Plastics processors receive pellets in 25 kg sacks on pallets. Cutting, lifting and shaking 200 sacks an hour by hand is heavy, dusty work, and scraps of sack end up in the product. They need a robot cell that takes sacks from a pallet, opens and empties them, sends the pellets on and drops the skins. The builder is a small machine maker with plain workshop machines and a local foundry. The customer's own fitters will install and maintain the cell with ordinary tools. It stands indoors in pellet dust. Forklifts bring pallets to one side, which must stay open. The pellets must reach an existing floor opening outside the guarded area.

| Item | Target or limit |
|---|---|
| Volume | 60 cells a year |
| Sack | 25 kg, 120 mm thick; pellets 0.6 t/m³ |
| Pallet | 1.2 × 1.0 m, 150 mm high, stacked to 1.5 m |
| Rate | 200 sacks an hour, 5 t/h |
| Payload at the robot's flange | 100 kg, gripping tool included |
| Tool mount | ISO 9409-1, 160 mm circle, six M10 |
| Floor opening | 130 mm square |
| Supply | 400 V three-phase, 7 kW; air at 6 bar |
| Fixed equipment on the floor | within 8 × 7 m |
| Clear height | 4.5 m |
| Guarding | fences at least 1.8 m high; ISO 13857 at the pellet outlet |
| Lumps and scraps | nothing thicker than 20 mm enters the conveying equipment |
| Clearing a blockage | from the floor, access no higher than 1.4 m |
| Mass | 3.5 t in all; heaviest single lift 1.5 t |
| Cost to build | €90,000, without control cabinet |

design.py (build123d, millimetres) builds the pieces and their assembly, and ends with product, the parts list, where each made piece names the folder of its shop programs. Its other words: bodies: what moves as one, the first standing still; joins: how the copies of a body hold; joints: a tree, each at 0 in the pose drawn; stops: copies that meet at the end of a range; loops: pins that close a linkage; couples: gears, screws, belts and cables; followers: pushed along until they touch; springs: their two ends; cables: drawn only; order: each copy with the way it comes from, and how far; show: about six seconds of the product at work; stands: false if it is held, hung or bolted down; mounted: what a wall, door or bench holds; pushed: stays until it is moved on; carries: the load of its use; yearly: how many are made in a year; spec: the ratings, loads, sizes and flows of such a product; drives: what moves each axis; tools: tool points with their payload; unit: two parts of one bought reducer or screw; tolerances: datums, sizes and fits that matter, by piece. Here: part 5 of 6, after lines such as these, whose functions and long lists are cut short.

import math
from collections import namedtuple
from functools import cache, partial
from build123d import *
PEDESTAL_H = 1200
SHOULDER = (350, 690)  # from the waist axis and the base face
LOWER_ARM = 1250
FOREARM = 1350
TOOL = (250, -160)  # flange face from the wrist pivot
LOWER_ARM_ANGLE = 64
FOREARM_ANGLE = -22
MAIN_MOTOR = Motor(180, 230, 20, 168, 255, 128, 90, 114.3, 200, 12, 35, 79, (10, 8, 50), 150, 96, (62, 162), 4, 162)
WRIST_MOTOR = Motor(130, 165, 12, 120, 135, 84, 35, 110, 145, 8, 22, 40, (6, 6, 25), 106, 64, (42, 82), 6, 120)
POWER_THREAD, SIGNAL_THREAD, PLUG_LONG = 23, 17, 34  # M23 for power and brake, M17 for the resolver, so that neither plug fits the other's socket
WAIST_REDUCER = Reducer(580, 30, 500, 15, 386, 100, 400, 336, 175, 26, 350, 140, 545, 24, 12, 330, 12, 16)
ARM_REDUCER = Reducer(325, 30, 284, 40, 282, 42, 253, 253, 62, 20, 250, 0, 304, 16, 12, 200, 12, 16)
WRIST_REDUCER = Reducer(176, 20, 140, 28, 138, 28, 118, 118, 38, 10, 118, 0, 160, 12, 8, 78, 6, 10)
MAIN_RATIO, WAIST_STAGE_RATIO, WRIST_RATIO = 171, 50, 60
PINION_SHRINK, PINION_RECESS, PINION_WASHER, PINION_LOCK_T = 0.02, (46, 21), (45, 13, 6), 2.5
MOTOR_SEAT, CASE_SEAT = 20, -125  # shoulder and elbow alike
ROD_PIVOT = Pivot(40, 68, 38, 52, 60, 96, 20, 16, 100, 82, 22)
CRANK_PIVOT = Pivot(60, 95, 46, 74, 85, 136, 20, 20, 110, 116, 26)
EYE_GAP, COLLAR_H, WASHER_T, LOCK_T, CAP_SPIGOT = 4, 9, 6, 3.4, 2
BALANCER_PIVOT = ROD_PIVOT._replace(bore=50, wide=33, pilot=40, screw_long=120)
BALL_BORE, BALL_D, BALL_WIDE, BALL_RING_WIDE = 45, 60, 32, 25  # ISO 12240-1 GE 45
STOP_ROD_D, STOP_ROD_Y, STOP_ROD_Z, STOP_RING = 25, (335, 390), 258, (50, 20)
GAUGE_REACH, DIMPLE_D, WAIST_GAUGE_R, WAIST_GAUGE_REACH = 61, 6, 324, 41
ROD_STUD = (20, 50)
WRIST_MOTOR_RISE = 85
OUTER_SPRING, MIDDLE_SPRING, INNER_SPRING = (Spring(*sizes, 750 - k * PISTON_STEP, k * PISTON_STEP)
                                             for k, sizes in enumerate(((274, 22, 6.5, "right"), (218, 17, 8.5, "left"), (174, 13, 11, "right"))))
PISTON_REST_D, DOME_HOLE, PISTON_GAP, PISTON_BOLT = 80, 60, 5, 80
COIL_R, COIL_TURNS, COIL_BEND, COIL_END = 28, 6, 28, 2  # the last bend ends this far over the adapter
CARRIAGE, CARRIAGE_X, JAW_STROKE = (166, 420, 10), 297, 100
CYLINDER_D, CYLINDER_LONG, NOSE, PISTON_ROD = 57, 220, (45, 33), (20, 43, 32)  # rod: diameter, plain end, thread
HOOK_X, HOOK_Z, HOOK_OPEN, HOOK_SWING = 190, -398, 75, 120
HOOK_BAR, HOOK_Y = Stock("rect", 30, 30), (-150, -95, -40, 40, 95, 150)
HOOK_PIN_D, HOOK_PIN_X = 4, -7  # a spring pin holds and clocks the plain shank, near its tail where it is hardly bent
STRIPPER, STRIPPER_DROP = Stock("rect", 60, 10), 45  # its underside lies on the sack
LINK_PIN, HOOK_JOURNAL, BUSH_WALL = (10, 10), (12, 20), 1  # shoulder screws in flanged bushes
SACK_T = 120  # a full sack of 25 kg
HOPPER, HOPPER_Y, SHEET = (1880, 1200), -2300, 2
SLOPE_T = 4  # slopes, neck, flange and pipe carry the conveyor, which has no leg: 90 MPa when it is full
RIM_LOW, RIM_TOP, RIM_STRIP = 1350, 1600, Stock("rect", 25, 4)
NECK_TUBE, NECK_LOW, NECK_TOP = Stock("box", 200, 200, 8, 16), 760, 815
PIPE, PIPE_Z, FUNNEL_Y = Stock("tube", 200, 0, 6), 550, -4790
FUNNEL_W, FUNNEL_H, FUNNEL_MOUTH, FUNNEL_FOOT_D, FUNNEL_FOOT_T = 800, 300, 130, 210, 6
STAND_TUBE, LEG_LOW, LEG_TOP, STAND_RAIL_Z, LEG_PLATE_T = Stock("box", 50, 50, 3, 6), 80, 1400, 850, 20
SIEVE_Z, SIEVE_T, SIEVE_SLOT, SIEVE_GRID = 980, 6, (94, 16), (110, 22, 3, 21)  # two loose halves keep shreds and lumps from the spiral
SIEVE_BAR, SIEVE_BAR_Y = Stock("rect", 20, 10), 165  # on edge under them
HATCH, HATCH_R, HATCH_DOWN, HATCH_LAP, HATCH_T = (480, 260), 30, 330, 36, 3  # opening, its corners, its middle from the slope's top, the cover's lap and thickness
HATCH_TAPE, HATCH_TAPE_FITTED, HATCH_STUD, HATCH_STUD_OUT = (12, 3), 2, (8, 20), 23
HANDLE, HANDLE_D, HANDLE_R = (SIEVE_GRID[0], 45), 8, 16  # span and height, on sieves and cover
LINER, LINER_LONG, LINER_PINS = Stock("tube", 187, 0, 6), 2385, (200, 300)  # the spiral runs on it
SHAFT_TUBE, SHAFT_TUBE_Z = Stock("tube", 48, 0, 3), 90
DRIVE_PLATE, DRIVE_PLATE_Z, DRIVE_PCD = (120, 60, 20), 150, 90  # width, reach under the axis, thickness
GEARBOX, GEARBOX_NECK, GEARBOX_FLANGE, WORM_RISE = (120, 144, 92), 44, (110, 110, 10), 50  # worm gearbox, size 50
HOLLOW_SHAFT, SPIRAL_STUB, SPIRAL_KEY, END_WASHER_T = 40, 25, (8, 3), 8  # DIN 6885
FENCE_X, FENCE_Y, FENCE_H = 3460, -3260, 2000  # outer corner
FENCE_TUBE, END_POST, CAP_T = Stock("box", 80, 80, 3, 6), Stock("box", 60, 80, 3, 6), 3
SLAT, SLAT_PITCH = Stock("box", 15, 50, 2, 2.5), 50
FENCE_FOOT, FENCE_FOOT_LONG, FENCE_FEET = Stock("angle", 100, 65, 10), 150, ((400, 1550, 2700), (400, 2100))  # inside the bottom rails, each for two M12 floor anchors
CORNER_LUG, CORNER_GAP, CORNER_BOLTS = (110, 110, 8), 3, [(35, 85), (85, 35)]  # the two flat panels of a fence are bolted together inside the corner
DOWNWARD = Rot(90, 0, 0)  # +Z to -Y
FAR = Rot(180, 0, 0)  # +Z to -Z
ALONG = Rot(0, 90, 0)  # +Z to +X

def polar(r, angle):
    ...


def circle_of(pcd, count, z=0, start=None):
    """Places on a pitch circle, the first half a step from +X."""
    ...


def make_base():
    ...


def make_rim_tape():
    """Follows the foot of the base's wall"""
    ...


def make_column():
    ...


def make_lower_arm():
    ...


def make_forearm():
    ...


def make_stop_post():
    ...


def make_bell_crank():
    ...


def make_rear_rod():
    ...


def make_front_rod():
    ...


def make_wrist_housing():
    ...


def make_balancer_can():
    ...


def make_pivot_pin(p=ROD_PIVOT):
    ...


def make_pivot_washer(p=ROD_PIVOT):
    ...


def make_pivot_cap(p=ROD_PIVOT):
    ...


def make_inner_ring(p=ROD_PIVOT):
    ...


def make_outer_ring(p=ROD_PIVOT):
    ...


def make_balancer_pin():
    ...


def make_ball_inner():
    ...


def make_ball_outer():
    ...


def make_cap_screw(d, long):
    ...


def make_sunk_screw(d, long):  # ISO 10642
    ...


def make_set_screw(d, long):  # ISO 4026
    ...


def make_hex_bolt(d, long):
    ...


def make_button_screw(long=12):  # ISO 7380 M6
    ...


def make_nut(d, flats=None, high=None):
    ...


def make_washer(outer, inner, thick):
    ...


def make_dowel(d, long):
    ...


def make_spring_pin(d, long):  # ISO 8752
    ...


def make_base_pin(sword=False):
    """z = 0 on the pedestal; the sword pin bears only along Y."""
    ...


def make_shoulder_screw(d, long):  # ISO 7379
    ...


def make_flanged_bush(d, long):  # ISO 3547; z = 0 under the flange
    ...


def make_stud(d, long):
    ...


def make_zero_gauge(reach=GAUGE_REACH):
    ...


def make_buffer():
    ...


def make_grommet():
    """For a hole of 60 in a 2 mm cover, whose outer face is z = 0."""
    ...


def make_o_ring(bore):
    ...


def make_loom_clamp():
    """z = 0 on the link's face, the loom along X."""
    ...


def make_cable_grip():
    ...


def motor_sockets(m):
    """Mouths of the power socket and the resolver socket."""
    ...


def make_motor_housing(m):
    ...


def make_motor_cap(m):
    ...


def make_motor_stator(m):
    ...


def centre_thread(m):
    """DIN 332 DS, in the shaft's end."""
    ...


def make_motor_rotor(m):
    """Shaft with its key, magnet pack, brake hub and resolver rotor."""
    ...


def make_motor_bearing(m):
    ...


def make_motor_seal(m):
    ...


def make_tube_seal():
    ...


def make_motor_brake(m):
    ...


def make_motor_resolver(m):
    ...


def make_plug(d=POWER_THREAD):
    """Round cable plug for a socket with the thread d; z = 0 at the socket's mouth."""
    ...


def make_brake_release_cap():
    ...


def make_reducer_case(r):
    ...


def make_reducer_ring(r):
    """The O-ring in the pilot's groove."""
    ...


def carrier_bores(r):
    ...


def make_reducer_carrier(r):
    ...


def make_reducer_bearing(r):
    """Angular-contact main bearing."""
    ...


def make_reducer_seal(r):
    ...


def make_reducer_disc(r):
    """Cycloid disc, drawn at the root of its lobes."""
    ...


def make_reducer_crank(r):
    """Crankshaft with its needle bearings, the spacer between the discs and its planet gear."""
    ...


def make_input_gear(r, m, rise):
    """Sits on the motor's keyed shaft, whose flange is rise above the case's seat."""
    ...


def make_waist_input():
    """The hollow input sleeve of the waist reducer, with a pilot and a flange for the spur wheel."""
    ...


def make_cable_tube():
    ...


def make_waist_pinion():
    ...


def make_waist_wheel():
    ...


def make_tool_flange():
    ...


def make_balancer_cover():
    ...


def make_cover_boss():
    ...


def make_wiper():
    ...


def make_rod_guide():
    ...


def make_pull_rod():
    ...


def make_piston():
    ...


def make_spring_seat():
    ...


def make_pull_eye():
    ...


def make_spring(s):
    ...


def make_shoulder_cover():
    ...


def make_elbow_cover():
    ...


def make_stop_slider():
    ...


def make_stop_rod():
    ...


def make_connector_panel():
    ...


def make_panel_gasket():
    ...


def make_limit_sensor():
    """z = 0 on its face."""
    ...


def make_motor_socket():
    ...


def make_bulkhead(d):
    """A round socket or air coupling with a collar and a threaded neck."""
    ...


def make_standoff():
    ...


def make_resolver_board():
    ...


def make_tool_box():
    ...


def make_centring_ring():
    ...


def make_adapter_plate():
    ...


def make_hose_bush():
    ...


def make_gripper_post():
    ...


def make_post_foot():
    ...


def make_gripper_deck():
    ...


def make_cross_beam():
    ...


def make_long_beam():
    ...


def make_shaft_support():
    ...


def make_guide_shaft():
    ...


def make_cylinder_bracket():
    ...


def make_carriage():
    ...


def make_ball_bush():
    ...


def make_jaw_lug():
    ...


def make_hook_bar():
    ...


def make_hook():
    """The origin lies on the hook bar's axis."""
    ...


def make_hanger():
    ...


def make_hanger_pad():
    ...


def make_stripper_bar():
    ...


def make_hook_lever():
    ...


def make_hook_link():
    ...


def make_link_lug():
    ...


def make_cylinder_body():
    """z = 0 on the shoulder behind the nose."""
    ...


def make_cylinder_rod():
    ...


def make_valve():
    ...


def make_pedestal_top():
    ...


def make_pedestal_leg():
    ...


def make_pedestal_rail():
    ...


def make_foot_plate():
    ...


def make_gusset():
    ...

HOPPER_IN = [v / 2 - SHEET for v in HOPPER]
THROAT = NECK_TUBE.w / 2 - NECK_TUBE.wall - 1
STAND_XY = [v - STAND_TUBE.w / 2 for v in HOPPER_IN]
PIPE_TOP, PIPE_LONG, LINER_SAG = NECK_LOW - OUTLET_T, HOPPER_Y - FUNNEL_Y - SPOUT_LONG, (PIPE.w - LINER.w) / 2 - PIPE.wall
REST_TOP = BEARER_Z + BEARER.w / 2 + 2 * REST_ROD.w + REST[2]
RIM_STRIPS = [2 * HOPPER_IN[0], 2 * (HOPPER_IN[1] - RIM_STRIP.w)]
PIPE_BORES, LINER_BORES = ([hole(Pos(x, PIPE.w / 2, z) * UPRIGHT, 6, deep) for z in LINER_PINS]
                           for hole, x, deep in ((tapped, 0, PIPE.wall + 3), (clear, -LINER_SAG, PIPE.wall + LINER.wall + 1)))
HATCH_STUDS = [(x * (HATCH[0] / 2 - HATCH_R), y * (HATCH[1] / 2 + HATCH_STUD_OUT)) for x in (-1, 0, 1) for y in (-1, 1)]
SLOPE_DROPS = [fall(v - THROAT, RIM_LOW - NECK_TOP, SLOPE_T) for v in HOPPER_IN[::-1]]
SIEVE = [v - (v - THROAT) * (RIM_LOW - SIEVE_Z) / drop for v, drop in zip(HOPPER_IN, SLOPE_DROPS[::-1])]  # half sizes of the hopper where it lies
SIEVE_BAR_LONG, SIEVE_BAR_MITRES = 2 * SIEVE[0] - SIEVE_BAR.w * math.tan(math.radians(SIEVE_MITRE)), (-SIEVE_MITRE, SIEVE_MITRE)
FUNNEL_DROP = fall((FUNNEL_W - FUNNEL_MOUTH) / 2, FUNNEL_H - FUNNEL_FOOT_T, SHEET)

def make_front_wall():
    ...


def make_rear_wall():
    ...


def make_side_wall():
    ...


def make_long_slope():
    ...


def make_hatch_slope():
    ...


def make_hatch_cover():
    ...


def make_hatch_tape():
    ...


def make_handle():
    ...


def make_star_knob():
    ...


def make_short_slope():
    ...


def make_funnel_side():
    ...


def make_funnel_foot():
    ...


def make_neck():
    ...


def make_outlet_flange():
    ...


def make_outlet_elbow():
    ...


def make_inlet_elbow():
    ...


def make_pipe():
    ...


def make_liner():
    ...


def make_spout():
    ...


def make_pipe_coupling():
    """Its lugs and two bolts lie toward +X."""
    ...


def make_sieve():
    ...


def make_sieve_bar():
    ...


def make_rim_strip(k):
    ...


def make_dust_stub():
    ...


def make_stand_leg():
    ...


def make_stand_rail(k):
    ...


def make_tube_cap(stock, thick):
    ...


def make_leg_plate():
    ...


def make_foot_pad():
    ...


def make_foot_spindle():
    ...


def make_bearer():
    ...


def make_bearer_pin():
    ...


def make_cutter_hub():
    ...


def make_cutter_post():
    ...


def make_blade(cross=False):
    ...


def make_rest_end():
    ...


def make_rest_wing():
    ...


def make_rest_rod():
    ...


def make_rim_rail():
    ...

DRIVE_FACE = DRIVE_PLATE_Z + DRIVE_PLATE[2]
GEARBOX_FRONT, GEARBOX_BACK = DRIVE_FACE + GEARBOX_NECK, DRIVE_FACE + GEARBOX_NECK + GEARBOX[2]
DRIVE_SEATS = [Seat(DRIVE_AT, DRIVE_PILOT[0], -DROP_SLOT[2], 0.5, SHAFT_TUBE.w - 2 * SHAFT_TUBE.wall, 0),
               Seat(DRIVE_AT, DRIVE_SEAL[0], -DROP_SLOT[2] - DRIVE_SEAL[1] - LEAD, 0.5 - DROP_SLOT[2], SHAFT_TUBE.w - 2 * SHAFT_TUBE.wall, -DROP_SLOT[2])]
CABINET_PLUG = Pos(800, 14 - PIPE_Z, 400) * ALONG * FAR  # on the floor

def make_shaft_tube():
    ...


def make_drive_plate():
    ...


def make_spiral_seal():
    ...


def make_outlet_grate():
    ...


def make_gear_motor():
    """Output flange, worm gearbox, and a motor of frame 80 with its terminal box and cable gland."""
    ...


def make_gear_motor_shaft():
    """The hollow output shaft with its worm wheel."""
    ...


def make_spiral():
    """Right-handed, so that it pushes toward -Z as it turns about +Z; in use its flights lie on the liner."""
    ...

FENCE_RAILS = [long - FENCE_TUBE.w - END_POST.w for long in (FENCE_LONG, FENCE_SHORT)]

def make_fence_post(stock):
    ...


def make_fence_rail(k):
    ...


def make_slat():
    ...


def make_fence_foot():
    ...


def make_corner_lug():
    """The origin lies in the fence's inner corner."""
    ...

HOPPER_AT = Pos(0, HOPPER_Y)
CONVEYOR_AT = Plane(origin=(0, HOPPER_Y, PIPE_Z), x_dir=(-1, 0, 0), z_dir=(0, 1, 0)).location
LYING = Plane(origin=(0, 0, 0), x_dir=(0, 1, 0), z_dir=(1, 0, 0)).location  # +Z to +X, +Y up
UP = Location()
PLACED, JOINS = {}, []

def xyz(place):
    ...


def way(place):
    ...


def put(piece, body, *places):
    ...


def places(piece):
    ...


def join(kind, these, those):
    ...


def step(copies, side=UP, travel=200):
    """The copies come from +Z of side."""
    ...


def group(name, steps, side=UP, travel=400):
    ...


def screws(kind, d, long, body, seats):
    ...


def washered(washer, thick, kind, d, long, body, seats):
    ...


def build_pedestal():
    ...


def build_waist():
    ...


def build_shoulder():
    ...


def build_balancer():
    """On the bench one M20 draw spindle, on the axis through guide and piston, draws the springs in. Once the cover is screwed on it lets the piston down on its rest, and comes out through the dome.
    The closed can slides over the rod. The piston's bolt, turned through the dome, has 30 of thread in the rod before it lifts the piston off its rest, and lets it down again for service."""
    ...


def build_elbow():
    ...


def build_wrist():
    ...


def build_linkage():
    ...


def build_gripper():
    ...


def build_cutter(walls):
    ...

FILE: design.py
def build_conveyor(flange):
    """Liner and spiral go in from the pipe's open end after welding, and come out the same way."""
    at, ahead, elbow = CONVEYOR_AT, CONVEYOR_AT * FAR, Plane(origin=(0, FUNNEL_Y, 2 * PIPE_Z - PIPE_TOP), x_dir=(0, -1, 0), z_dir=(0, 0, 1)).location
    run = Plane(origin=(0, HOPPER_Y, PIPE_Z), x_dir=(0, 0, -1), z_dir=(0, -1, 0)).location
    inlet = join("weld", put("Inlet elbow", "base", Plane(origin=(0, HOPPER_Y, PIPE_TOP), x_dir=(0, 1, 0), z_dir=(0, 0, -1)).location), flange)
    tube, pipe = join("weld", put("Shaft tube", "base", at * Pos(0, 0, SHAFT_TUBE_Z)), inlet), join("weld", put("Pipe", "base", run), inlet)
    hanger = join("weld", put("Drive plate", "base", at * Pos(0, 0, DRIVE_PLATE_Z)), tube + flange)
    spout = put("Spout", "base", run * Pos(0, 0, PIPE_LONG))
    outlet = join("weld", put("Outlet elbow", "base", elbow), spout)
    bolts = [at * p for p in circle_of(DRIVE_PCD, 4, DRIVE_FACE + GEARBOX_FLANGE[2])]
    return [step(inlet, FAR), step(tube, at, 20), step(hanger, at, 60), step(pipe, ahead)], [
        step(put("Liner", "base", run * Pos(LINER_SAG, 0)), ahead, LINER_LONG + PIPE.w), screws("Button screw", 6, 12, "base", [run * b.place for b in PIPE_BORES]),
        step(put("Spiral", "spiral", at), ahead, PIPE_LONG + GEARBOX_BACK), step(join("press", put("Spiral seal", "base", at * Pos(0, 0, DRIVE_FACE + DRIVE_SEATS[1].floor)), hanger), at),
        step(join("clamp", put("Pipe coupling", "base", run * Pos(0, 0, PIPE_LONG)), pipe + spout), ahead),
        *group("outlet", [step(spout), step(outlet, FAR), step(join("weld", put("Outlet grate", "base", elbow * FAR), outlet), FAR)], ahead),
        step(put("Gear motor", "base", at) + put("Gear motor shaft", "spiral", at), at, 150),
        *[{"put": put("Bolt M8x20", "base", *pair), "path": [[0, 22, 0], [0, 0, up * 90], [400, 0, 0]]} for pair, up in ((bolts[:2], 1), (bolts[2:], -1))],
        *washered("End washer", END_WASHER_T, "Cap screw", 10, 25, "spiral", [at * Pos(0, 0, GEARBOX_BACK)]), step(put("Conveyor plug", "base", at * CABINET_PLUG), travel=100)]


def tipped(side, half, run, drop, z):
    return side * Pos(0, -half, z) * Rot(math.degrees(math.atan2(drop, -run)), 0, 0)


def build_hatch(sheet, at):
    """The studs stand in holes of the slope, and are welded and ground flush inside; the cover goes on last."""
    face = at * Pos(0, -HATCH_DOWN, SLOPE_T)
    inside, outside = (face * Pos(0, 0, HATCH_TAPE_FITTED + z) for z in (0, HATCH_T))
    lid, seats = put("Hatch cover", "base", inside), [outside * Pos(*p) for p in HATCH_STUDS]
    door = [step(lid), step(join("weld", put("Handle", "base", outside), lid), face, 20), step(join("glue", put("Hatch tape", "base", inside * FAR), lid), face * FAR, 20)]
    return step(join("weld", put("Weld stud", "base", *[face * Pos(*p, HATCH_STUD[1] - SLOPE_T) for p in HATCH_STUDS]), [sheet]), face, 20), [
        *group("hatch", door, face, 60), step(put("Washer M8", "base", *seats), face, 20), step(put("Star knob", "base", *[s * Pos(0, 0, 1.6) for s in seats]), face, 20)]


def build_sieve(side, bars):
    """It lifts over the other's handle, moves to the middle and leaves by the hatch."""
    at, name = HOPPER_AT * Pos(side * SIEVE[0] / 2, 0, SIEVE_Z), f"{'right' if side > 0 else 'left'} sieve"
    sieve = join("rests", put("Sieve", "base", at), bars)
    return [{"group": name, "steps": [step(sieve), step(join("weld", put("Handle", "base", at * Pos(0, 0, SIEVE_T)), sieve))]},
            {"put": ["@" + name], "path": [[0, 0, HANDLE[1] + 20], [round(-side * SIEVE[0] / 2), 0, 0], [0, HOPPER[1], 0]]}]


def build_hopper():
    """TIG-welded; sides are counted front, right, rear, left."""
    sides, half, mid = [HOPPER_AT * Rot(0, 0, 90 * k) for k in range(4)], HOPPER_IN[::-1] * 2, (RIM_LOW + RIM_TOP) / 2
    neck = put("Neck", "base", HOPPER_AT * Pos(0, 0, NECK_LOW))
    tilts = [tipped(sides[k], half[k], half[k] - THROAT, SLOPE_DROPS[k % 2], RIM_LOW) for k in range(4)]
    slopes = [put(name, "base", at)[0] for name, at in zip(("Long slope", "Short slope", "Hatch slope", "Short slope"), tilts)]
    walls = [put(name, "base", sides[k] * Pos(0, -half[k], mid) * DOWNWARD)[0] for k, name in enumerate(("Front wall", "Side wall", "Rear wall", "Side wall"))]
    posts = [sides[k] * Pos(STAND_XY[k % 2], -STAND_XY[1 - k % 2]) for k in range(4)]
    legs = put("Stand leg", "base", *[p * Pos(0, 0, LEG_LOW) for p in posts])
    caps = put("Leg cap", "base", *[p * Pos(0, 0, LEG_TOP) for p in posts])
    plates = put("Leg plate", "base", *[p * Pos(0, 0, LEG_LOW - LEG_PLATE_T) for p in posts])
    steps = [step(neck), *[step([copy]) for copy in slopes + walls], step(legs, FAR), step(caps), step(plates, FAR)]
    for k in range(4):
        rail = put(("Long stand rail", "Short stand rail")[k % 2], "base", posts[k] * Pos(-STAND_TUBE.w / 2, 0, STAND_RAIL_Z) * ALONG * FAR)
        join("weld", [slopes[k]], [slopes[k - 1], walls[k], *neck])
        join("weld", [walls[k]], [walls[k - 1], legs[k], legs[k - 1]])
        join("weld", [legs[k]], [caps[k], plates[k]])
        steps.append(step(join("weld", rail, [legs[k], legs[k - 1]]), sides[k] * DOWNWARD))
    flange = join("weld", put("Outlet flange", "base", HOPPER_AT * Pos(0, 0, PIPE_TOP)), neck)
    pipe, drive = build_conveyor(flange)
    cutter, blades = build_cutter(walls[::2])
    strips = [join("weld", put(("Long rim strip", "Short rim strip")[k % 2], "base", sides[k] * Pos(-RIM_STRIPS[k % 2] / 2, RIM_STRIP.w / 2 - half[k], RIM_TOP - RIM_STRIP.h / 2) * LYING), [walls[k]]) for k in range(4)]
    bars = join("weld", put("Sieve bar", "base", *[HOPPER_AT * Pos(SIEVE_BAR_LONG / 2, y, SIEVE_Z - SIEVE_BAR.w / 2) * Rot(0, -90, 0) for y in (-SIEVE_BAR_Y, SIEVE_BAR_Y)]), slopes[1::2])
    sieves = [s for side in (-1, 1) for s in build_sieve(side, bars)]
    studs, hatch = build_hatch(slopes[2], tilts[2])
    steps += [step(flange, FAR), *pipe, step(bars), studs,
              step(join("weld", put("Dust stub", "base", HOPPER_AT * Pos(0, -HOPPER[1] / 2, mid) * DOWNWARD), walls[:1]), DOWNWARD), *cutter, *[step(strip) for strip in strips],
              step(join("weld", put("Rim rail", "base", HOPPER_AT * Pos(HOPPER_IN[0] - RIM_STRIP.w / 2, 0, RIM_TOP)), strips[1])), *blades, *drive, *sieves, *hatch,
              step(put("Nut M16", "base", *[p * Pos(0, 0, LEG_LOW - LEG_PLATE_T) * FAR for p in posts]), FAR, 20), step(put("Foot spindle", "base", *posts) + put("Foot pad", "base", *posts), FAR, 100)]
    foot = put("Funnel foot", "base", Pos(0, FUNNEL_Y))
    funnel = put("Funnel side", "base", *[tipped(Pos(0, FUNNEL_Y) * Rot(0, 0, 90 * k), FUNNEL_W / 2, (FUNNEL_W - FUNNEL_MOUTH) / 2, FUNNEL_DROP, FUNNEL_H) for k in range(4)])
    return [*group("hopper", steps, DOWNWARD, 1500), *group("funnel", [step(foot), *[step(join("weld", [funnel[k]], [funnel[k - 1], *foot])) for k in range(4)]], DOWNWARD, 900)]


def build_fence(side):
    corner, half = Pos(side * (FENCE_X - FENCE_TUBE.w / 2), FENCE_Y + FENCE_TUBE.w / 2), FENCE_TUBE.w / 2
    post, levels, panels = put("Corner post", "base", corner), (half, FENCE_H - CAP_T - half), []
    for name, long, feet, angle, inner in zip(("Long", "Short"), FENCE_RAILS, FENCE_FEET, (90, 90 + 90 * side), (side, -side)):
        leg, count, own = corner * Rot(0, 0, angle) * Pos(half, 0), int(long / SLAT_PITCH), post * (name == "Long")
        inside = leg * Rot(-90 * inner, 0, 0)
        end = put("End post", "base", leg * Pos(long + END_POST.w / 2, 0))
        rails = join("weld", put(f"{name} fence rail", "base", *[leg * Pos(0, 0, z) * ALONG for z in levels]), own + end)
        slats = put("Slat", "base", *[leg * Pos(long / 2 + (k - (count - 1) / 2) * SLAT_PITCH, 0, FENCE_TUBE.h) for k in range(count)])
        join("weld", slats, rails)
        lugs = [join("weld", put("Corner lug", "base", leg * Pos(0, inner * half, z) * Rot(90 - 90 * inner, 0, 0)), [rail])[0] for z, rail in zip(levels, rails)]
        angles = put("Fence foot", "base", *[leg * Pos(x, 0) * Rot(0, 0, 90 * inner) * Pos(half, FENCE_FOOT_LONG / 2) * DOWNWARD for x in feet])
        steps = [step(post), step(join("weld", put("Corner cap", "base", corner * Pos(0, 0, FENCE_H - CAP_T)), post))] if own else []
        steps += [step(rails[:1]), step(end), step(rails[1:]), step(slats, leg * DOWNWARD, 100), step(join("weld", put("End cap", "base", leg * Pos(long + END_POST.w / 2, 0, FENCE_H - CAP_T)), end)),
                  step(lugs + join("weld", angles, rails[:1]), inside)]
        panels += group(f"{name.lower()} {'right' if side > 0 else 'left'} panel", steps, UP if own else leg * ALONG, 2100 if own else 300)
    bolts = [corner * Pos(-side * (half + x), half + y, z) for z in levels for x, y in CORNER_BOLTS]
    return [*panels, screws("Bolt", 12, 30, "base", [b * Pos(0, 0, CORNER_LUG[2]) for b in bolts]),
            {"put": put("Nut M12", "base", *[b * Pos(0, 0, -CORNER_LUG[2]) * FAR for b in bolts]), "path": [[0, 0, -16], [-side * 300, 300, 0]]}]


ORDER = [*build_pedestal(), *build_waist(), *build_shoulder(), *build_balancer(), *build_elbow(), *build_wrist(), *build_linkage(), *build_gripper(), *build_hopper(), *build_fence(-1), *build_fence(1)]

if __name__ == "__main__":
    assembly = Compound(children=[
        *[at * make_foot_plate() for at in places("Foot plate")],  # Foot plate
        *[at * make_pedestal_leg() for at in places("Pedestal leg")],  # Pedestal leg
        *[at * make_pedestal_rail() for at in places("Pedestal rail")],  # Pedestal rail
        *[at * make_pedestal_top() for at in places("Pedestal top")],  # Pedestal top
        *[at * make_gusset() for at in places("Gusset")],  # Gusset
        *[at * make_reducer_case(WAIST_REDUCER) for at in places("Waist reducer case")],  # Waist reducer case
        *[at * make_reducer_seal(WAIST_REDUCER) for at in places("Waist reducer seal")],  # Waist reducer seal
        *[at * make_reducer_ring(WAIST_REDUCER) for at in places("Waist reducer ring")],  # Waist reducer ring
        *[at * make_reducer_carrier(WAIST_REDUCER) for at in places("Waist reducer carrier")],  # Waist reducer carrier
        *[at * make_reducer_bearing(WAIST_REDUCER) for at in places("Waist reducer bearing")],  # Waist reducer bearing
        *[at * make_reducer_disc(WAIST_REDUCER) for at in places("Waist reducer disc")],  # Waist reducer disc
        *[at * make_reducer_crank(WAIST_REDUCER) for at in places("Waist reducer crank")],  # Waist reducer crank
        *[at * make_waist_input() for at in places("Waist reducer sleeve")],  # Waist reducer sleeve
        *[at * make_cable_tube() for at in places("Cable tube")],  # Cable tube
        *[at * make_waist_wheel() for at in places("Waist wheel")],  # Waist wheel
        *[at * make_cap_screw(8, 25) for at in places("Cap screw M8x25")],  # Cap screw M8x25
        *[at * make_column() for at in places("Column")],  # Column
        *[at * make_tube_seal() for at in places("Tube seal")],  # Tube seal
        *[at * make_cap_screw(12, 60) for at in places("Cap screw M12x60")],  # Cap screw M12x60
        *[at * make_cap_screw(12, 16) for at in places("Cap screw M12x16")],  # Cap screw M12x16
        *[at * make_set_screw(16, 10) for at in places("Oil plug")],  # Oil plug
        *[at * make_buffer() for at in places("Buffer")],  # Buffer
        *[at * make_loom_clamp() for at in places("Loom clamp")],  # Loom clamp
        *[at * make_base() for at in places("Base")],  # Base
        *[at * make_cap_screw(16, 60) for at in places("Cap screw M16x60")],  # Cap screw M16x60
        *[at * make_cable_grip() for at in places("Cable grip")],  # Cable grip
        *[at * make_zero_gauge() for at in places("Zero gauge")],  # Zero gauge
        *[at * make_connector_panel() for at in places("Connector panel")],  # Connector panel
        *[at * make_motor_socket() for at in places("Motor socket")],  # Motor socket
        *[at * make_cap_screw(4, 10) for at in places("Cap screw M4x10")],  # Cap screw M4x10
        *[at * make_bulkhead(25) for at in places("Data socket")],  # Data socket
        *[at * make_bulkhead(25) for at in places("Tool socket")],  # Tool socket
        *[at * make_bulkhead(16) for at in places("Air coupling")],  # Air coupling
        *[at * make_nut(25, 30, 6) for at in places("Socket nut")],  # Socket nut
        *[at * make_nut(16, 24, 8) for at in places("Thin nut M16")],  # Thin nut M16
        *[at * make_washer(12, 6.4, 1.6) for at in places("Earth tag")],  # Earth tag
        *[at * make_washer(11, 6.4, 0.7) for at in places("Lock washer")],  # Lock washer
        *[at * make_button_screw(8) for at in places("Button screw M6x8")],  # Button screw M6x8
        *[at * make_standoff() for at in places("Standoff")],  # Standoff
        *[at * make_resolver_board() for at in places("Resolver board")],  # Resolver board
        *[at * make_cap_screw(3, 6) for at in places("Cap screw M3x6")],  # Cap screw M3x6
        *[at * make_button_screw(16) for at in places("Button screw M6x16")],  # Button screw M6x16
        *[at * make_motor_housing(MAIN_MOTOR) for at in places("Main motor housing")],  # Main motor housing
        *[at * make_motor_cap(MAIN_MOTOR) for at in places("Main motor cap")],  # Main motor cap
        *[at * make_motor_stator(MAIN_MOTOR) for at in places("Main motor stator")],  # Main motor stator
        *[at * make_motor_brake(MAIN_MOTOR) for at in places("Main motor brake")],  # Main motor brake
        *[at * make_motor_resolver(MAIN_MOTOR) for at in places("Main motor resolver")],  # Main motor resolver
        *[at * make_motor_rotor(MAIN_MOTOR) for at in places("Main motor rotor")],  # Main motor rotor
        *[at * make_motor_bearing(MAIN_MOTOR) for at in places("Main motor bearing")],  # Main motor bearing
        *[at * make_motor_seal(MAIN_MOTOR) for at in places("Main motor seal")],  # Main motor seal
        *[at * make_waist_pinion() for at in places("Waist pinion")],  # Waist pinion
        *[at * make_set_screw(8, 12) for at in places("Set screw M8x12")],  # Set screw M8x12
        *[at * make_washer(*PINION_WASHER) for at in places("End washer M12")],  # End washer M12
        *[at * make_washer(19.5, 13, PINION_LOCK_T) for at in places("Wedge washer M12")],  # Wedge washer M12
        *[at * make_cap_screw(12, 35) for at in places("Cap screw M12x35")],  # Cap screw M12x35
        *[at * make_base_pin() for at in places("Base pin")],  # Base pin
        *[at * make_washer(44, 25, 4) for at in places("Washer M24")],  # Washer M24
        *[at * make_hex_bolt(24, 65) for at in places("Bolt M24x65")],  # Bolt M24x65
        *[at * make_o_ring(MAIN_MOTOR.o_ring) for at in places("Main O-ring")],  # Main O-ring
        *[at * make_cap_screw(12, 40) for at in places("Cap screw M12x40")],  # Cap screw M12x40
        *[at * make_plug() for at in places("Main motor plug")],  # Main motor plug
        *[at * make_plug() for at in places("Wrist motor plug")],  # Wrist motor plug
        *[at * make_plug(SIGNAL_THREAD) for at in places("Resolver plug")],  # Resolver plug
        *[at * make_lower_arm() for at in places("Lower arm")],  # Lower arm
        *[at * make_pull_eye() for at in places("Pull eye")],  # Pull eye
        *[at * make_pivot_pin() for at in places("Pivot pin")],  # Pivot pin
        *[at * make_inner_ring() for at in places("Pivot inner ring")],  # Pivot inner ring
        *[at * make_outer_ring() for at in places("Pivot outer ring")],  # Pivot outer ring
        *[at * make_pivot_washer() for at in places("Pivot washer")],  # Pivot washer
        *[at * make_washer(25.4, 17, LOCK_T) for at in places("Wedge washer M16")],  # Wedge washer M16
        *[at * make_hex_bolt(16, 100) for at in places("Bolt M16x100")],  # Bolt M16x100
        *[at * make_pivot_cap() for at in places("Pivot cap")],  # Pivot cap
        *[at * make_sunk_screw(5, 35) for at in places("Sunk screw M5x35")],  # Sunk screw M5x35
        *[at * make_stud(*ROD_STUD) for at in places("Rod stud")],  # Rod stud
        *[at * make_stop_post() for at in places("Stop post")],  # Stop post
        *[at * make_reducer_case(ARM_REDUCER) for at in places("Arm reducer case")],  # Arm reducer case
        *[at * make_reducer_seal(ARM_REDUCER) for at in places("Arm reducer seal")],  # Arm reducer seal
        *[at * make_reducer_ring(ARM_REDUCER) for at in places("Arm reducer ring")],  # Arm reducer ring
        *[at * make_reducer_carrier(ARM_REDUCER) for at in places("Arm reducer carrier")],  # Arm reducer carrier
        *[at * make_reducer_bearing(ARM_REDUCER) for at in places("Arm reducer bearing")],  # Arm reducer bearing
        *[at * make_reducer_disc(ARM_REDUCER) for at in places("Arm reducer disc")],  # Arm reducer disc
        *[at * make_reducer_crank(ARM_REDUCER) for at in places("Arm reducer crank")],  # Arm reducer crank
        *[at * make_cap_screw(12, 50) for at in places("Cap screw M12x50")],  # Cap screw M12x50
        *[at * make_washer(30, 17, 3) for at in places("Washer M16")],  # Washer M16
        *[at * make_shoulder_cover() for at in places("Shoulder cover")],  # Shoulder cover
        *[at * make_button_screw(12) for at in places("Button screw M6x12")],  # Button screw M6x12
        *[at * make_grommet() for at in places("Grommet")],  # Grommet
        *[at * make_input_gear(ARM_REDUCER, MAIN_MOTOR, MOTOR_SEAT - CASE_SEAT) for at in places("Arm reducer input")],  # Arm reducer input
        *[at * make_set_screw(8, 8) for at in places("Set screw M8x8")],  # Set screw M8x8
        *[at * make_balancer_cover() for at in places("Balancer cover")],  # Balancer cover
        *[at * make_rod_guide() for at in places("Rod guide")],  # Rod guide
        *[at * make_cap_screw(8, 20) for at in places("Cap screw M8x20")],  # Cap screw M8x20
        *[at * make_pull_rod() for at in places("Pull rod")],  # Pull rod
        *[at * make_spring(INNER_SPRING) for at in places("Inner spring")],  # Inner spring
        *[at * make_spring(MIDDLE_SPRING) for at in places("Middle spring")],  # Middle spring
        *[at * make_spring(OUTER_SPRING) for at in places("Outer spring")],  # Outer spring
        *[at * make_piston() for at in places("Piston")],  # Piston
        *[at * make_washer(30.7, 21.4, LOCK_T) for at in places("Wedge washer M20")],  # Wedge washer M20
        *[at * make_hex_bolt(20, PISTON_BOLT) for at in places("Bolt M20x80")],  # Bolt M20x80
        *[at * make_balancer_can() for at in places("Balancer can")],  # Balancer can
        *[at * make_sunk_screw(8, 35) for at in places("Sunk screw M8x35")],  # Sunk screw M8x35
        *[at * make_forearm() for at in places("Forearm")],  # Forearm
        *[at * make_brake_release_cap() for at in places("Brake release cap")],  # Brake release cap
        *[at * make_elbow_cover() for at in places("Elbow cover")],  # Elbow cover
        *[at * make_reducer_case(WRIST_REDUCER) for at in places("Wrist reducer case")],  # Wrist reducer case
        *[at * make_reducer_seal(WRIST_REDUCER) for at in places("Wrist reducer seal")],  # Wrist reducer seal
        *[at * make_reducer_ring(WRIST_REDUCER) for at in places("Wrist reducer ring")],  # Wrist reducer ring
        *[at * make_reducer_carrier(WRIST_REDUCER) for at in places("Wrist reducer carrier")],  # Wrist reducer carrier
        *[at * make_reducer_bearing(WRIST_REDUCER) for at in places("Wrist reducer bearing")],  # Wrist reducer bearing
        *[at * make_reducer_disc(WRIST_REDUCER) for at in places("Wrist reducer disc")],  # Wrist reducer disc
        *[at * make_reducer_crank(WRIST_REDUCER) for at in places("Wrist reducer crank")],  # Wrist reducer crank
        *[at * make_wrist_housing() for at in places("Wrist housing")],  # Wrist housing
        *[at * make_cap_screw(8, 35) for at in places("Cap screw M8x35")],  # Cap screw M8x35
        *[at * make_tool_flange() for at in places("Tool flange")],  # Tool flange
        *[at * make_cap_screw(10, 25) for at in places("Cap screw M10x25")],  # Cap screw M10x25
        *[at * make_set_screw(10, 8) for at in places("Grease plug")],  # Grease plug
        *[at * make_motor_housing(WRIST_MOTOR) for at in places("Wrist motor housing")],  # Wrist motor housing
        *[at * make_motor_cap(WRIST_MOTOR) for at in places("Wrist motor cap")],  # Wrist motor cap
        *[at * make_motor_stator(WRIST_MOTOR) for at in places("Wrist motor stator")],  # Wrist motor stator
        *[at * make_motor_brake(WRIST_MOTOR) for at in places("Wrist motor brake")],  # Wrist motor brake
        *[at * make_motor_resolver(WRIST_MOTOR) for at in places("Wrist motor resolver")],  # Wrist motor resolver
        *[at * make_motor_rotor(WRIST_MOTOR) for at in places("Wrist motor rotor")],  # Wrist motor rotor
        *[at * make_motor_bearing(WRIST_MOTOR) for at in places("Wrist motor bearing")],  # Wrist motor bearing
        *[at * make_motor_seal(WRIST_MOTOR) for at in places("Wrist motor seal")],  # Wrist motor seal
        *[at * make_input_gear(WRIST_REDUCER, WRIST_MOTOR, WRIST_MOTOR_RISE) for at in places("Wrist reducer input")],  # Wrist reducer input
        *[at * make_set_screw(6, 6) for at in places("Set screw M6x6")],  # Set screw M6x6
        *[at * make_o_ring(WRIST_MOTOR.o_ring) for at in places("Wrist O-ring")],  # Wrist O-ring
        *[at * make_tool_box() for at in places("Tool box")],  # Tool box
        *[at * make_bell_crank() for at in places("Bell crank")],  # Bell crank
        *[at * make_pivot_pin(CRANK_PIVOT) for at in places("Crank pin")],  # Crank pin
        *[at * make_inner_ring(CRANK_PIVOT) for at in places("Crank inner ring")],  # Crank inner ring
        *[at * make_outer_ring(CRANK_PIVOT) for at in places("Crank outer ring")],  # Crank outer ring
        *[at * make_pivot_washer(CRANK_PIVOT) for at in places("Crank washer")],  # Crank washer
        *[at * make_hex_bolt(20, 110) for at in places("Bolt M20x110")],  # Bolt M20x110
        *[at * make_pivot_cap(CRANK_PIVOT) for at in places("Crank cap")],  # Crank cap
        *[at * make_rear_rod() for at in places("Rear rod")],  # Rear rod
        *[at * make_front_rod() for at in places("Front rod")],  # Front rod
        *[at * make_adapter_plate() for at in places("Adapter plate")],  # Adapter plate
        *[at * make_centring_ring() for at in places("Centring ring")],  # Centring ring
        *[at * make_dowel(10, 20) for at in places("Flange pin")],  # Flange pin
        *[at * make_hose_bush() for at in places("Hose bush")],  # Hose bush
        *[at * make_gripper_post() for at in places("Gripper post")],  # Gripper post
        *[at * make_cap_screw(10, 30) for at in places("Cap screw M10x30")],  # Cap screw M10x30
        *[at * make_gripper_deck() for at in places("Gripper deck")],  # Gripper deck
        *[at * make_valve() for at in places("Valve")],  # Valve
        *[at * make_cap_screw(5, 35) for at in places("Cap screw M5x35")],  # Cap screw M5x35
        *[at * make_long_beam() for at in places("Long beam")],  # Long beam
        *[at * make_cross_beam() for at in places("Cross beam")],  # Cross beam
        *[at * make_cap_screw(10, 70) for at in places("Cap screw M10x70")],  # Cap screw M10x70
        *[at * make_shaft_support() for at in places("Shaft support")],  # Shaft support
        *[at * make_cap_screw(10, 60) for at in places("Cap screw M10x60")],  # Cap screw M10x60
        *[at * make_cylinder_bracket() for at in places("Cylinder bracket")],  # Cylinder bracket
        *[at * make_cap_screw(6, 60) for at in places("Cap screw M6x60")],  # Cap screw M6x60
        *[at * make_cylinder_body() for at in places("Cylinder body")],  # Cylinder body
        *[at * make_cylinder_rod() for at in places("Cylinder rod")],  # Cylinder rod
        *[at * make_nut(NOSE[0], 60, 10) for at in places("Nose nut")],  # Nose nut
        *[at * make_carriage() for at in places("Carriage")],  # Carriage
        *[at * make_ball_bush() for at in places("Ball bush")],  # Ball bush
        *[at * make_cap_screw(6, 20) for at in places("Cap screw M6x20")],  # Cap screw M6x20
        *[at * make_jaw_lug() for at in places("Jaw lug")],  # Jaw lug
        *[at * make_hook_bar() for at in places("Hook bar")],  # Hook bar
        *[at * make_hook() for at in places("Hook")],  # Hook
        *[at * make_guide_shaft() for at in places("Guide shaft")],  # Guide shaft
        *[at * make_set_screw(8, 10) for at in places("Set screw M8x10")],  # Set screw M8x10
        *[at * make_neck() for at in places("Neck")],  # Neck
        *[at * make_long_slope() for at in places("Long slope")],  # Long slope
        *[at * make_short_slope() for at in places("Short slope")],  # Short slope
        *[at * make_front_wall() for at in places("Front wall")],  # Front wall
        *[at * make_side_wall() for at in places("Side wall")],  # Side wall
        *[at * make_rear_wall() for at in places("Rear wall")],  # Rear wall
        *[at * make_stand_leg() for at in places("Stand leg")],  # Stand leg
        *[at * make_tube_cap(STAND_TUBE, SHEET) for at in places("Leg cap")],  # Leg cap
        *[at * make_leg_plate() for at in places("Leg plate")],  # Leg plate
        *[at * make_stand_rail(0) for at in places("Long stand rail")],  # Long stand rail
        *[at * make_stand_rail(1) for at in places("Short stand rail")],  # Short stand rail
        *[at * make_outlet_flange() for at in places("Outlet flange")],  # Outlet flange
        *[at * make_inlet_elbow() for at in places("Inlet elbow")],  # Inlet elbow
        *[at * make_shaft_tube() for at in places("Shaft tube")],  # Shaft tube
        *[at * make_outlet_elbow() for at in places("Outlet elbow")],  # Outlet elbow
        *[at * make_pipe() for at in places("Pipe")],  # Pipe
        *[at * make_drive_plate() for at in places("Drive plate")],  # Drive plate
        *[at * make_spiral() for at in places("Spiral")],  # Spiral
        *[at * make_outlet_grate() for at in places("Outlet grate")],  # Outlet grate
        *[at * make_gear_motor() for at in places("Gear motor")],  # Gear motor
        *[at * make_gear_motor_shaft() for at in places("Gear motor shaft")],  # Gear motor shaft
        *[at * make_hex_bolt(8, 20) for at in places("Bolt M8x20")],  # Bolt M8x20
        *[at * make_washer(36, 10.5, END_WASHER_T) for at in places("End washer M10")],  # End washer M10
        *[at * make_plug() for at in places("Conveyor plug")],  # Conveyor plug
        *[at * make_cutter_hub() for at in places("Cutter hub")],  # Cutter hub
        *[at * make_bearer() for at in places("Bearer")],  # Bearer
        *[at * make_cutter_post() for at in places("Cutter post")],  # Cutter post
        *[at * make_rest_rod() for at in places("Rest rod")],  # Rest rod
        *[at * make_rest_end() for at in places("Rest end")],  # Rest end
        *[at * make_blade() for at in places("Blade")],  # Blade
        *[at * make_blade(cross=True) for at in places("Cross blade")],  # Cross blade
        *[at * make_button_screw(10) for at in places("Button screw M6x10")],  # Button screw M6x10
        *[at * make_dust_stub() for at in places("Dust stub")],  # Dust stub
        *[at * make_rim_rail() for at in places("Rim rail")],  # Rim rail
        *[at * make_nut(16) for at in places("Nut M16")],  # Nut M16
        *[at * make_foot_spindle() for at in places("Foot spindle")],  # Foot spindle
        *[at * make_foot_pad() for at in places("Foot pad")],  # Foot pad
        *[at * make_funnel_foot() for at in places("Funnel foot")],  # Funnel foot
        *[at * make_funnel_side() for at in places("Funnel side")],  # Funnel side
        *[at * make_fence_post(FENCE_TUBE) for at in places("Corner post")],  # Corner post
        *[at * make_tube_cap(FENCE_TUBE, CAP_T) for at in places("Corner cap")],  # Corner cap
        *[at * make_fence_post(END_POST) for at in places("End post")],  # End post
        *[at * make_fence_rail(0) for at in places("Long fence rail")],  # Long fence rail
        *[at * make_slat() for at in places("Slat")],  # Slat
        *[at * make_tube_cap(END_POST, CAP_T) for at in places("End cap")],  # End cap
        *[at * make_fence_rail(1) for at in places("Short fence rail")],  # Short fence rail
        *[at * make_base_pin(sword=True) for at in places("Sword pin")],  # Sword pin
        *[at * make_rim_tape() for at in places("Rim tape")],  # Rim tape
        *[at * make_panel_gasket() for at in places("Panel gasket")],  # Panel gasket
        *[at * make_stop_slider() for at in places("Stop slider")],  # Stop slider
        *[at * make_stop_rod() for at in places("Stop rod")],  # Stop rod
        *[at * make_washer(STOP_RING[0], STOP_ROD_D - 1, STOP_RING[1]) for at in places("Stop ring")],  # Stop ring
        *[at * make_balancer_pin() for at in places("Balancer pin")],  # Balancer pin
        *[at * make_ball_inner() for at in places("Ball inner ring")],  # Ball inner ring
        *[at * make_ball_outer() for at in places("Ball outer ring")],  # Ball outer ring
        *[at * make_hex_bolt(16, 120) for at in places("Bolt M16x120")],  # Bolt M16x120
        *[at * make_cover_boss() for at in places("Cover boss")],  # Cover boss
        *[at * make_wiper() for at in places("Wiper")],  # Wiper
        *[at * make_spring_seat() for at in places("Spring seat")],  # Spring seat
        *[at * make_limit_sensor() for at in places("Limit sensor")],  # Limit sensor
        *[at * make_nut(12, 18, 6) for at in places("Sensor nut")],  # Sensor nut

        *[at * make_cap_screw(10, 100) for at in places("Cap screw M10x100")],  # Cap screw M10x100
        *[at * make_post_foot() for at in places("Post foot")],  # Post foot
        *[at * make_hanger() for at in places("Hanger")],  # Hanger
        *[at * make_hanger_pad() for at in places("Hanger pad")],  # Hanger pad
        *[at * make_flanged_bush(HOOK_JOURNAL[0], 12) for at in places("Hanger bush")],  # Hanger bush
        *[at * make_cap_screw(8, 50) for at in places("Cap screw M8x50")],  # Cap screw M8x50
        *[at * make_shoulder_screw(*HOOK_JOURNAL) for at in places("Hook journal")],  # Hook journal
        *[at * make_hook_lever() for at in places("Hook lever")],  # Hook lever
        *[at * make_set_screw(6, 12) for at in places("Set screw M6x12")],  # Set screw M6x12
        *[at * make_spring_pin(HOOK_PIN_D, HOOK_BAR.h) for at in places("Spring pin")],  # Spring pin
        *[at * make_hook_link() for at in places("Hook link")],  # Hook link
        *[at * make_flanged_bush(LINK_PIN[0], 9) for at in places("Link bush")],  # Link bush
        *[at * make_shoulder_screw(*LINK_PIN) for at in places("Link pin")],  # Link pin
        *[at * make_link_lug() for at in places("Link lug")],  # Link lug
        *[at * make_stripper_bar() for at in places("Stripper bar")],  # Stripper bar
        *[at * make_sunk_screw(6, 25) for at in places("Sunk screw M6x25")],  # Sunk screw M6x25
        *[at * make_rim_strip(0) for at in places("Long rim strip")],  # Long rim strip
        *[at * make_rim_strip(1) for at in places("Short rim strip")],  # Short rim strip
        *[at * make_bearer_pin() for at in places("Bearer pin")],  # Bearer pin
        *[at * make_rest_wing() for at in places("Rest wing")],  # Rest wing
        *[at * make_sieve() for at in places("Sieve")],  # Sieve
        *[at * make_liner() for at in places("Liner")],  # Liner
        *[at * make_spout() for at in places("Spout")],  # Spout
        *[at * make_pipe_coupling() for at in places("Pipe coupling")],  # Pipe coupling
        *[at * make_spiral_seal() for at in places("Spiral seal")],  # Spiral seal
        *[at * make_fence_foot() for at in places("Fence foot")],  # Fence foot
        *[at * make_corner_lug() for at in places("Corner lug")],  # Corner lug
        *[at * make_hex_bolt(12, 30) for at in places("Bolt M12x30")],  # Bolt M12x30
        *[at * make_nut(12) for at in places("Nut M12")],  # Nut M12
        *[at * make_sieve_bar() for at in places("Sieve bar")],  # Sieve bar
        *[at * make_hatch_slope() for at in places("Hatch slope")],  # Hatch slope
        *[at * make_hatch_cover() for at in places("Hatch cover")],  # Hatch cover
        *[at * make_hatch_tape() for at in places("Hatch tape")],  # Hatch tape
        *[at * make_handle() for at in places("Handle")],  # Handle
        *[at * make_stud(*HATCH_STUD) for at in places("Weld stud")],  # Weld stud
        *[at * make_washer(16, 8.4, 1.6) for at in places("Washer M8")],  # Washer M8
        *[at * make_star_knob() for at in places("Star knob")],  # Star knob
        *[at * make_zero_gauge(WAIST_GAUGE_REACH) for at in places("Short zero gauge")],  # Short zero gauge
    ])

# ================================================================ product
ORANGE, DARK, WHITE, YELLOW, GREEN, BLACK = "#f08a1c paint", "#303032 paint", "#f2f0f2 paint", "#d8d824 paint", "#96f06e paint", "black paint"
MOTOR_GREY, SATIN = "#3a3b42 paint", "stainless steel"


def made(material, finish, *names, **words):
    return {name: {"folder": name.lower().replace(" ", "_"), "material": material, "finish": finish, **words} for name in names}


def thread(place, d, pitch, long, male=False):
    return {"male": male, "d": d, "pitch": pitch, "from": xyz(place), "to": xyz(place * Pos(0, 0, -long))}


def threads(bores):
    return [thread(b.place, b.tap, b.pitch, b.thread) for b in bores]


def unit(name, material, finish, grams, *tapped_holes):
    return {"bought": name, "material": material, "finish": finish, "grams": grams, **({"threads": list(tapped_holes)} if tapped_holes else {})}


def motor_pieces(name, m, bought, grams):
    power, signal = (thread(s, d, 1, 10, True) for s, d in zip(motor_sockets(m), (POWER_THREAD, SIGNAL_THREAD)))
    parts = [("housing", "aluminium", MOTOR_GREY, [power]), ("cap", "aluminium", DARK, [signal]), ("stator", "steel", "copper", []), ("rotor", "steel", "steel", threads([centre_thread(m)])),
             ("brake", "steel", "zinc steel", []), ("resolver", "steel", "steel", []), ("bearing", "steel", "steel", []), ("seal", "rubber FKM", "black rubber", [])]
    return {f"{name} {part}": unit(bought, material, finish, g, *listed) for (part, material, finish, listed), g in zip(parts, grams)}


def reducer_pieces(name, r, input_bores, bought, grams):
    parts = [("case", "steel", "blackened steel", []), ("carrier", "steel", "blackened steel", threads(carrier_bores(r))), ("bearing", "steel", "steel", []), ("disc", "steel", "steel", []),
             ("crank", "steel", "steel", []), ("seal", "rubber FKM", "black rubber", []), ("ring", "rubber NBR", "black rubber", []), ("sleeve" if r.hollow else "input", "steel", "steel", threads(input_bores))]
    return {f"{name} {part}": unit(bought, material, finish, g, *listed) for (part, material, finish, listed), g in zip(parts, grams)}


def hinge(name, on, moves, place, ends=None, **words):
    return {"name": name, "type": "hinge", "on": on, "moves": moves, "at": xyz(place), "axis": way(place), **({"range": list(ends)} if ends else {}), **words}


def loop(between, place):
    return {"between": between, "at": xyz(place), "axis": way(place)}


def reaching(out, height):
    """Shoulder and elbow for the flange's face at this radius from the waist axis and this height over the floor."""
    x, y = out - TOOL[0] - SHOULDER[0], height - PEDESTAL_H - TOOL[1] - SHOULDER[1]
    bend = math.acos((x * x + y * y - LOWER_ARM ** 2 - FOREARM ** 2) / (2 * LOWER_ARM * FOREARM))
    lower = math.atan2(y, x) + math.atan2(FOREARM * math.sin(bend), LOWER_ARM + FOREARM * math.cos(bend))
    return {"shoulder": round(math.degrees(lower) - LOWER_ARM_ANGLE, 1), "elbow": round(-math.degrees(bend) - ELBOW_POSE, 1)}


def copies(*names):
    return [f"{name}-{k + 1}" for name in names for k in range(len(PLACED[name]))]


STANDARDS = {"Cap screw": "ISO4762", "Sunk screw": "ISO10642", "Button screw": "ISO7380", "Set screw": "ISO4026", "Bolt": "ISO4017", "Nut": "ISO4032", "Washer": "ISO7089"}
MAIN_SERVO = "AC servo motor 400 V 5.5 kW 12 A, 26 N m rated at 2000 rpm, 65 N m peak, 3000 rpm at most, with 24 V brake of 50 N m, resolver and winding sensor"
WRIST_SERVO = "AC servo motor 400 V 1.5 kW 3.5 A, 4.8 N m rated, 14.4 N m peak, 3000 rpm, with 24 V brake, resolver and winding sensor"
HOLLOW_REDUCER = f"hollow cycloidal reducer {WAIST_STAGE_RATIO}:1, 4900 N m, with main bearings and cable tube"
ROD_BEARING, CRANK_BEARING = (f"sealed double-row cylindrical roller bearing {p.bore} x {p.outer} x {p.wide}" for p in (ROD_PIVOT, CRANK_PIVOT))
BALL_BEARING = f"sealed maintenance-free spherical plain bearing {BALL_BORE} x {BALANCER_PIVOT.outer} x {BALL_WIDE}"
ARM_GEAR = f"cycloidal reducer {MAIN_RATIO}:1, 4900 N m, 12250 N m at start and stop, with main bearings for 11000 N m of tilt"
AIR_CYLINDER = f"round air cylinder 50 x {JAW_STROKE}, magnetic piston, with push-in fittings, 1178 N at 6 bar"
LINED_STRIP = "mild steel strip with sintered bronze and PTFE lining"
LEVELLING_FOOT = "stainless bolt-down levelling foot, pad 80 with two anchor holes, rigid spindle M16 x 80 fixed in the pad, 800 kg"  # a person on the outlet pulls on each rear foot with 450 N
GEAR_MOTOR = "worm gear motor size 50, 10:1, 400 V 0.75 kW 1.9 A, 140 rpm, 44 N m, with thermal protector, cable gland, output flange and sealed hollow shaft 25"
FLANGE_TURN = 350
ELBOW_POSE = FOREARM_ANGLE - LOWER_ARM_ANGLE
CUT_Z = REST_TOP + SACK_T + STRIPPER_DROP - HOOK_Z  # of the flange, with the sack on the cages
CARRY_Z = CUT_Z + 300
MAIN_DRIVE = {"rated": 3780, "peak": 9400, "speed": 105, "brake": True}  # 26 and 65 N m x 171 x 0.85
BODIES = {body: [f"{name}-{k + 1}" for name, rows in PLACED.items() for k, (own, _) in enumerate(rows) if own == body] for body in dict.fromkeys(own for rows in PLACED.values() for own, _ in rows if own)}


def guides(body, frame, *rows):
    """Points on a cable's way, each given as (place, direction) in the link's own axes."""
    return [(body, (frame * Pos(at)).position, Plane(frame * Plane(at, z_dir=along).location).z_dir) for at, along in rows]


def lane(loom, offset):
    """One cable of a loom, which keeps its place in the bundle round every bend."""
    out, offset, last = [], Vector(offset), Vector(0, 0, 1)
    for body, at, along in loom:
        offset, last = offset - (last + along) * (offset.dot(along) / (1 + last.dot(along))), along
        out.append((body, at + offset, along))
    return out


def cable(d, finish, *ways):
    return {"d": d, "finish": finish, "through": [[body, [round(v, 2) for v in at], [round(v, 4) for v in along]] for part in ways for body, at, along in part]}


def coiled(port, hole, heading, hand, steps=8):
    """Down from a port of the tool box, round an upright coil, and along its tangent to the bend into the adapter's hole."""
    up, start = Vector(0, 0, 1), Vector(polar(1, 180 + heading))
    centre = port + (start - up) * COIL_BEND + up.cross(start) * hand * COIL_R
    x, y, fall = hole + up * (COIL_BEND + COIL_END) - centre
    leaves = math.degrees(math.atan2(y, x) + hand * math.asin(COIL_R / math.hypot(x, y)))
    sweep = 360 * (COIL_TURNS - 1) + (hand * (leaves - 180 - heading)) % 360
    count, points = round(sweep * steps / 360), []
    for k in range(count + 1):
        along = start.rotate(Axis.Z, hand * sweep * k / count)
        points.append(("wrist", centre - up.cross(along) * hand * COIL_R + up * fall * k / count, (along + up * fall / COIL_R / math.radians(sweep)).normalized()))
    return [("wrist", port, -up), *points, ("gripper", hole - along * COIL_BEND + up * (COIL_BEND + COIL_END), along), ("gripper", hole + up * COIL_END, -up)]
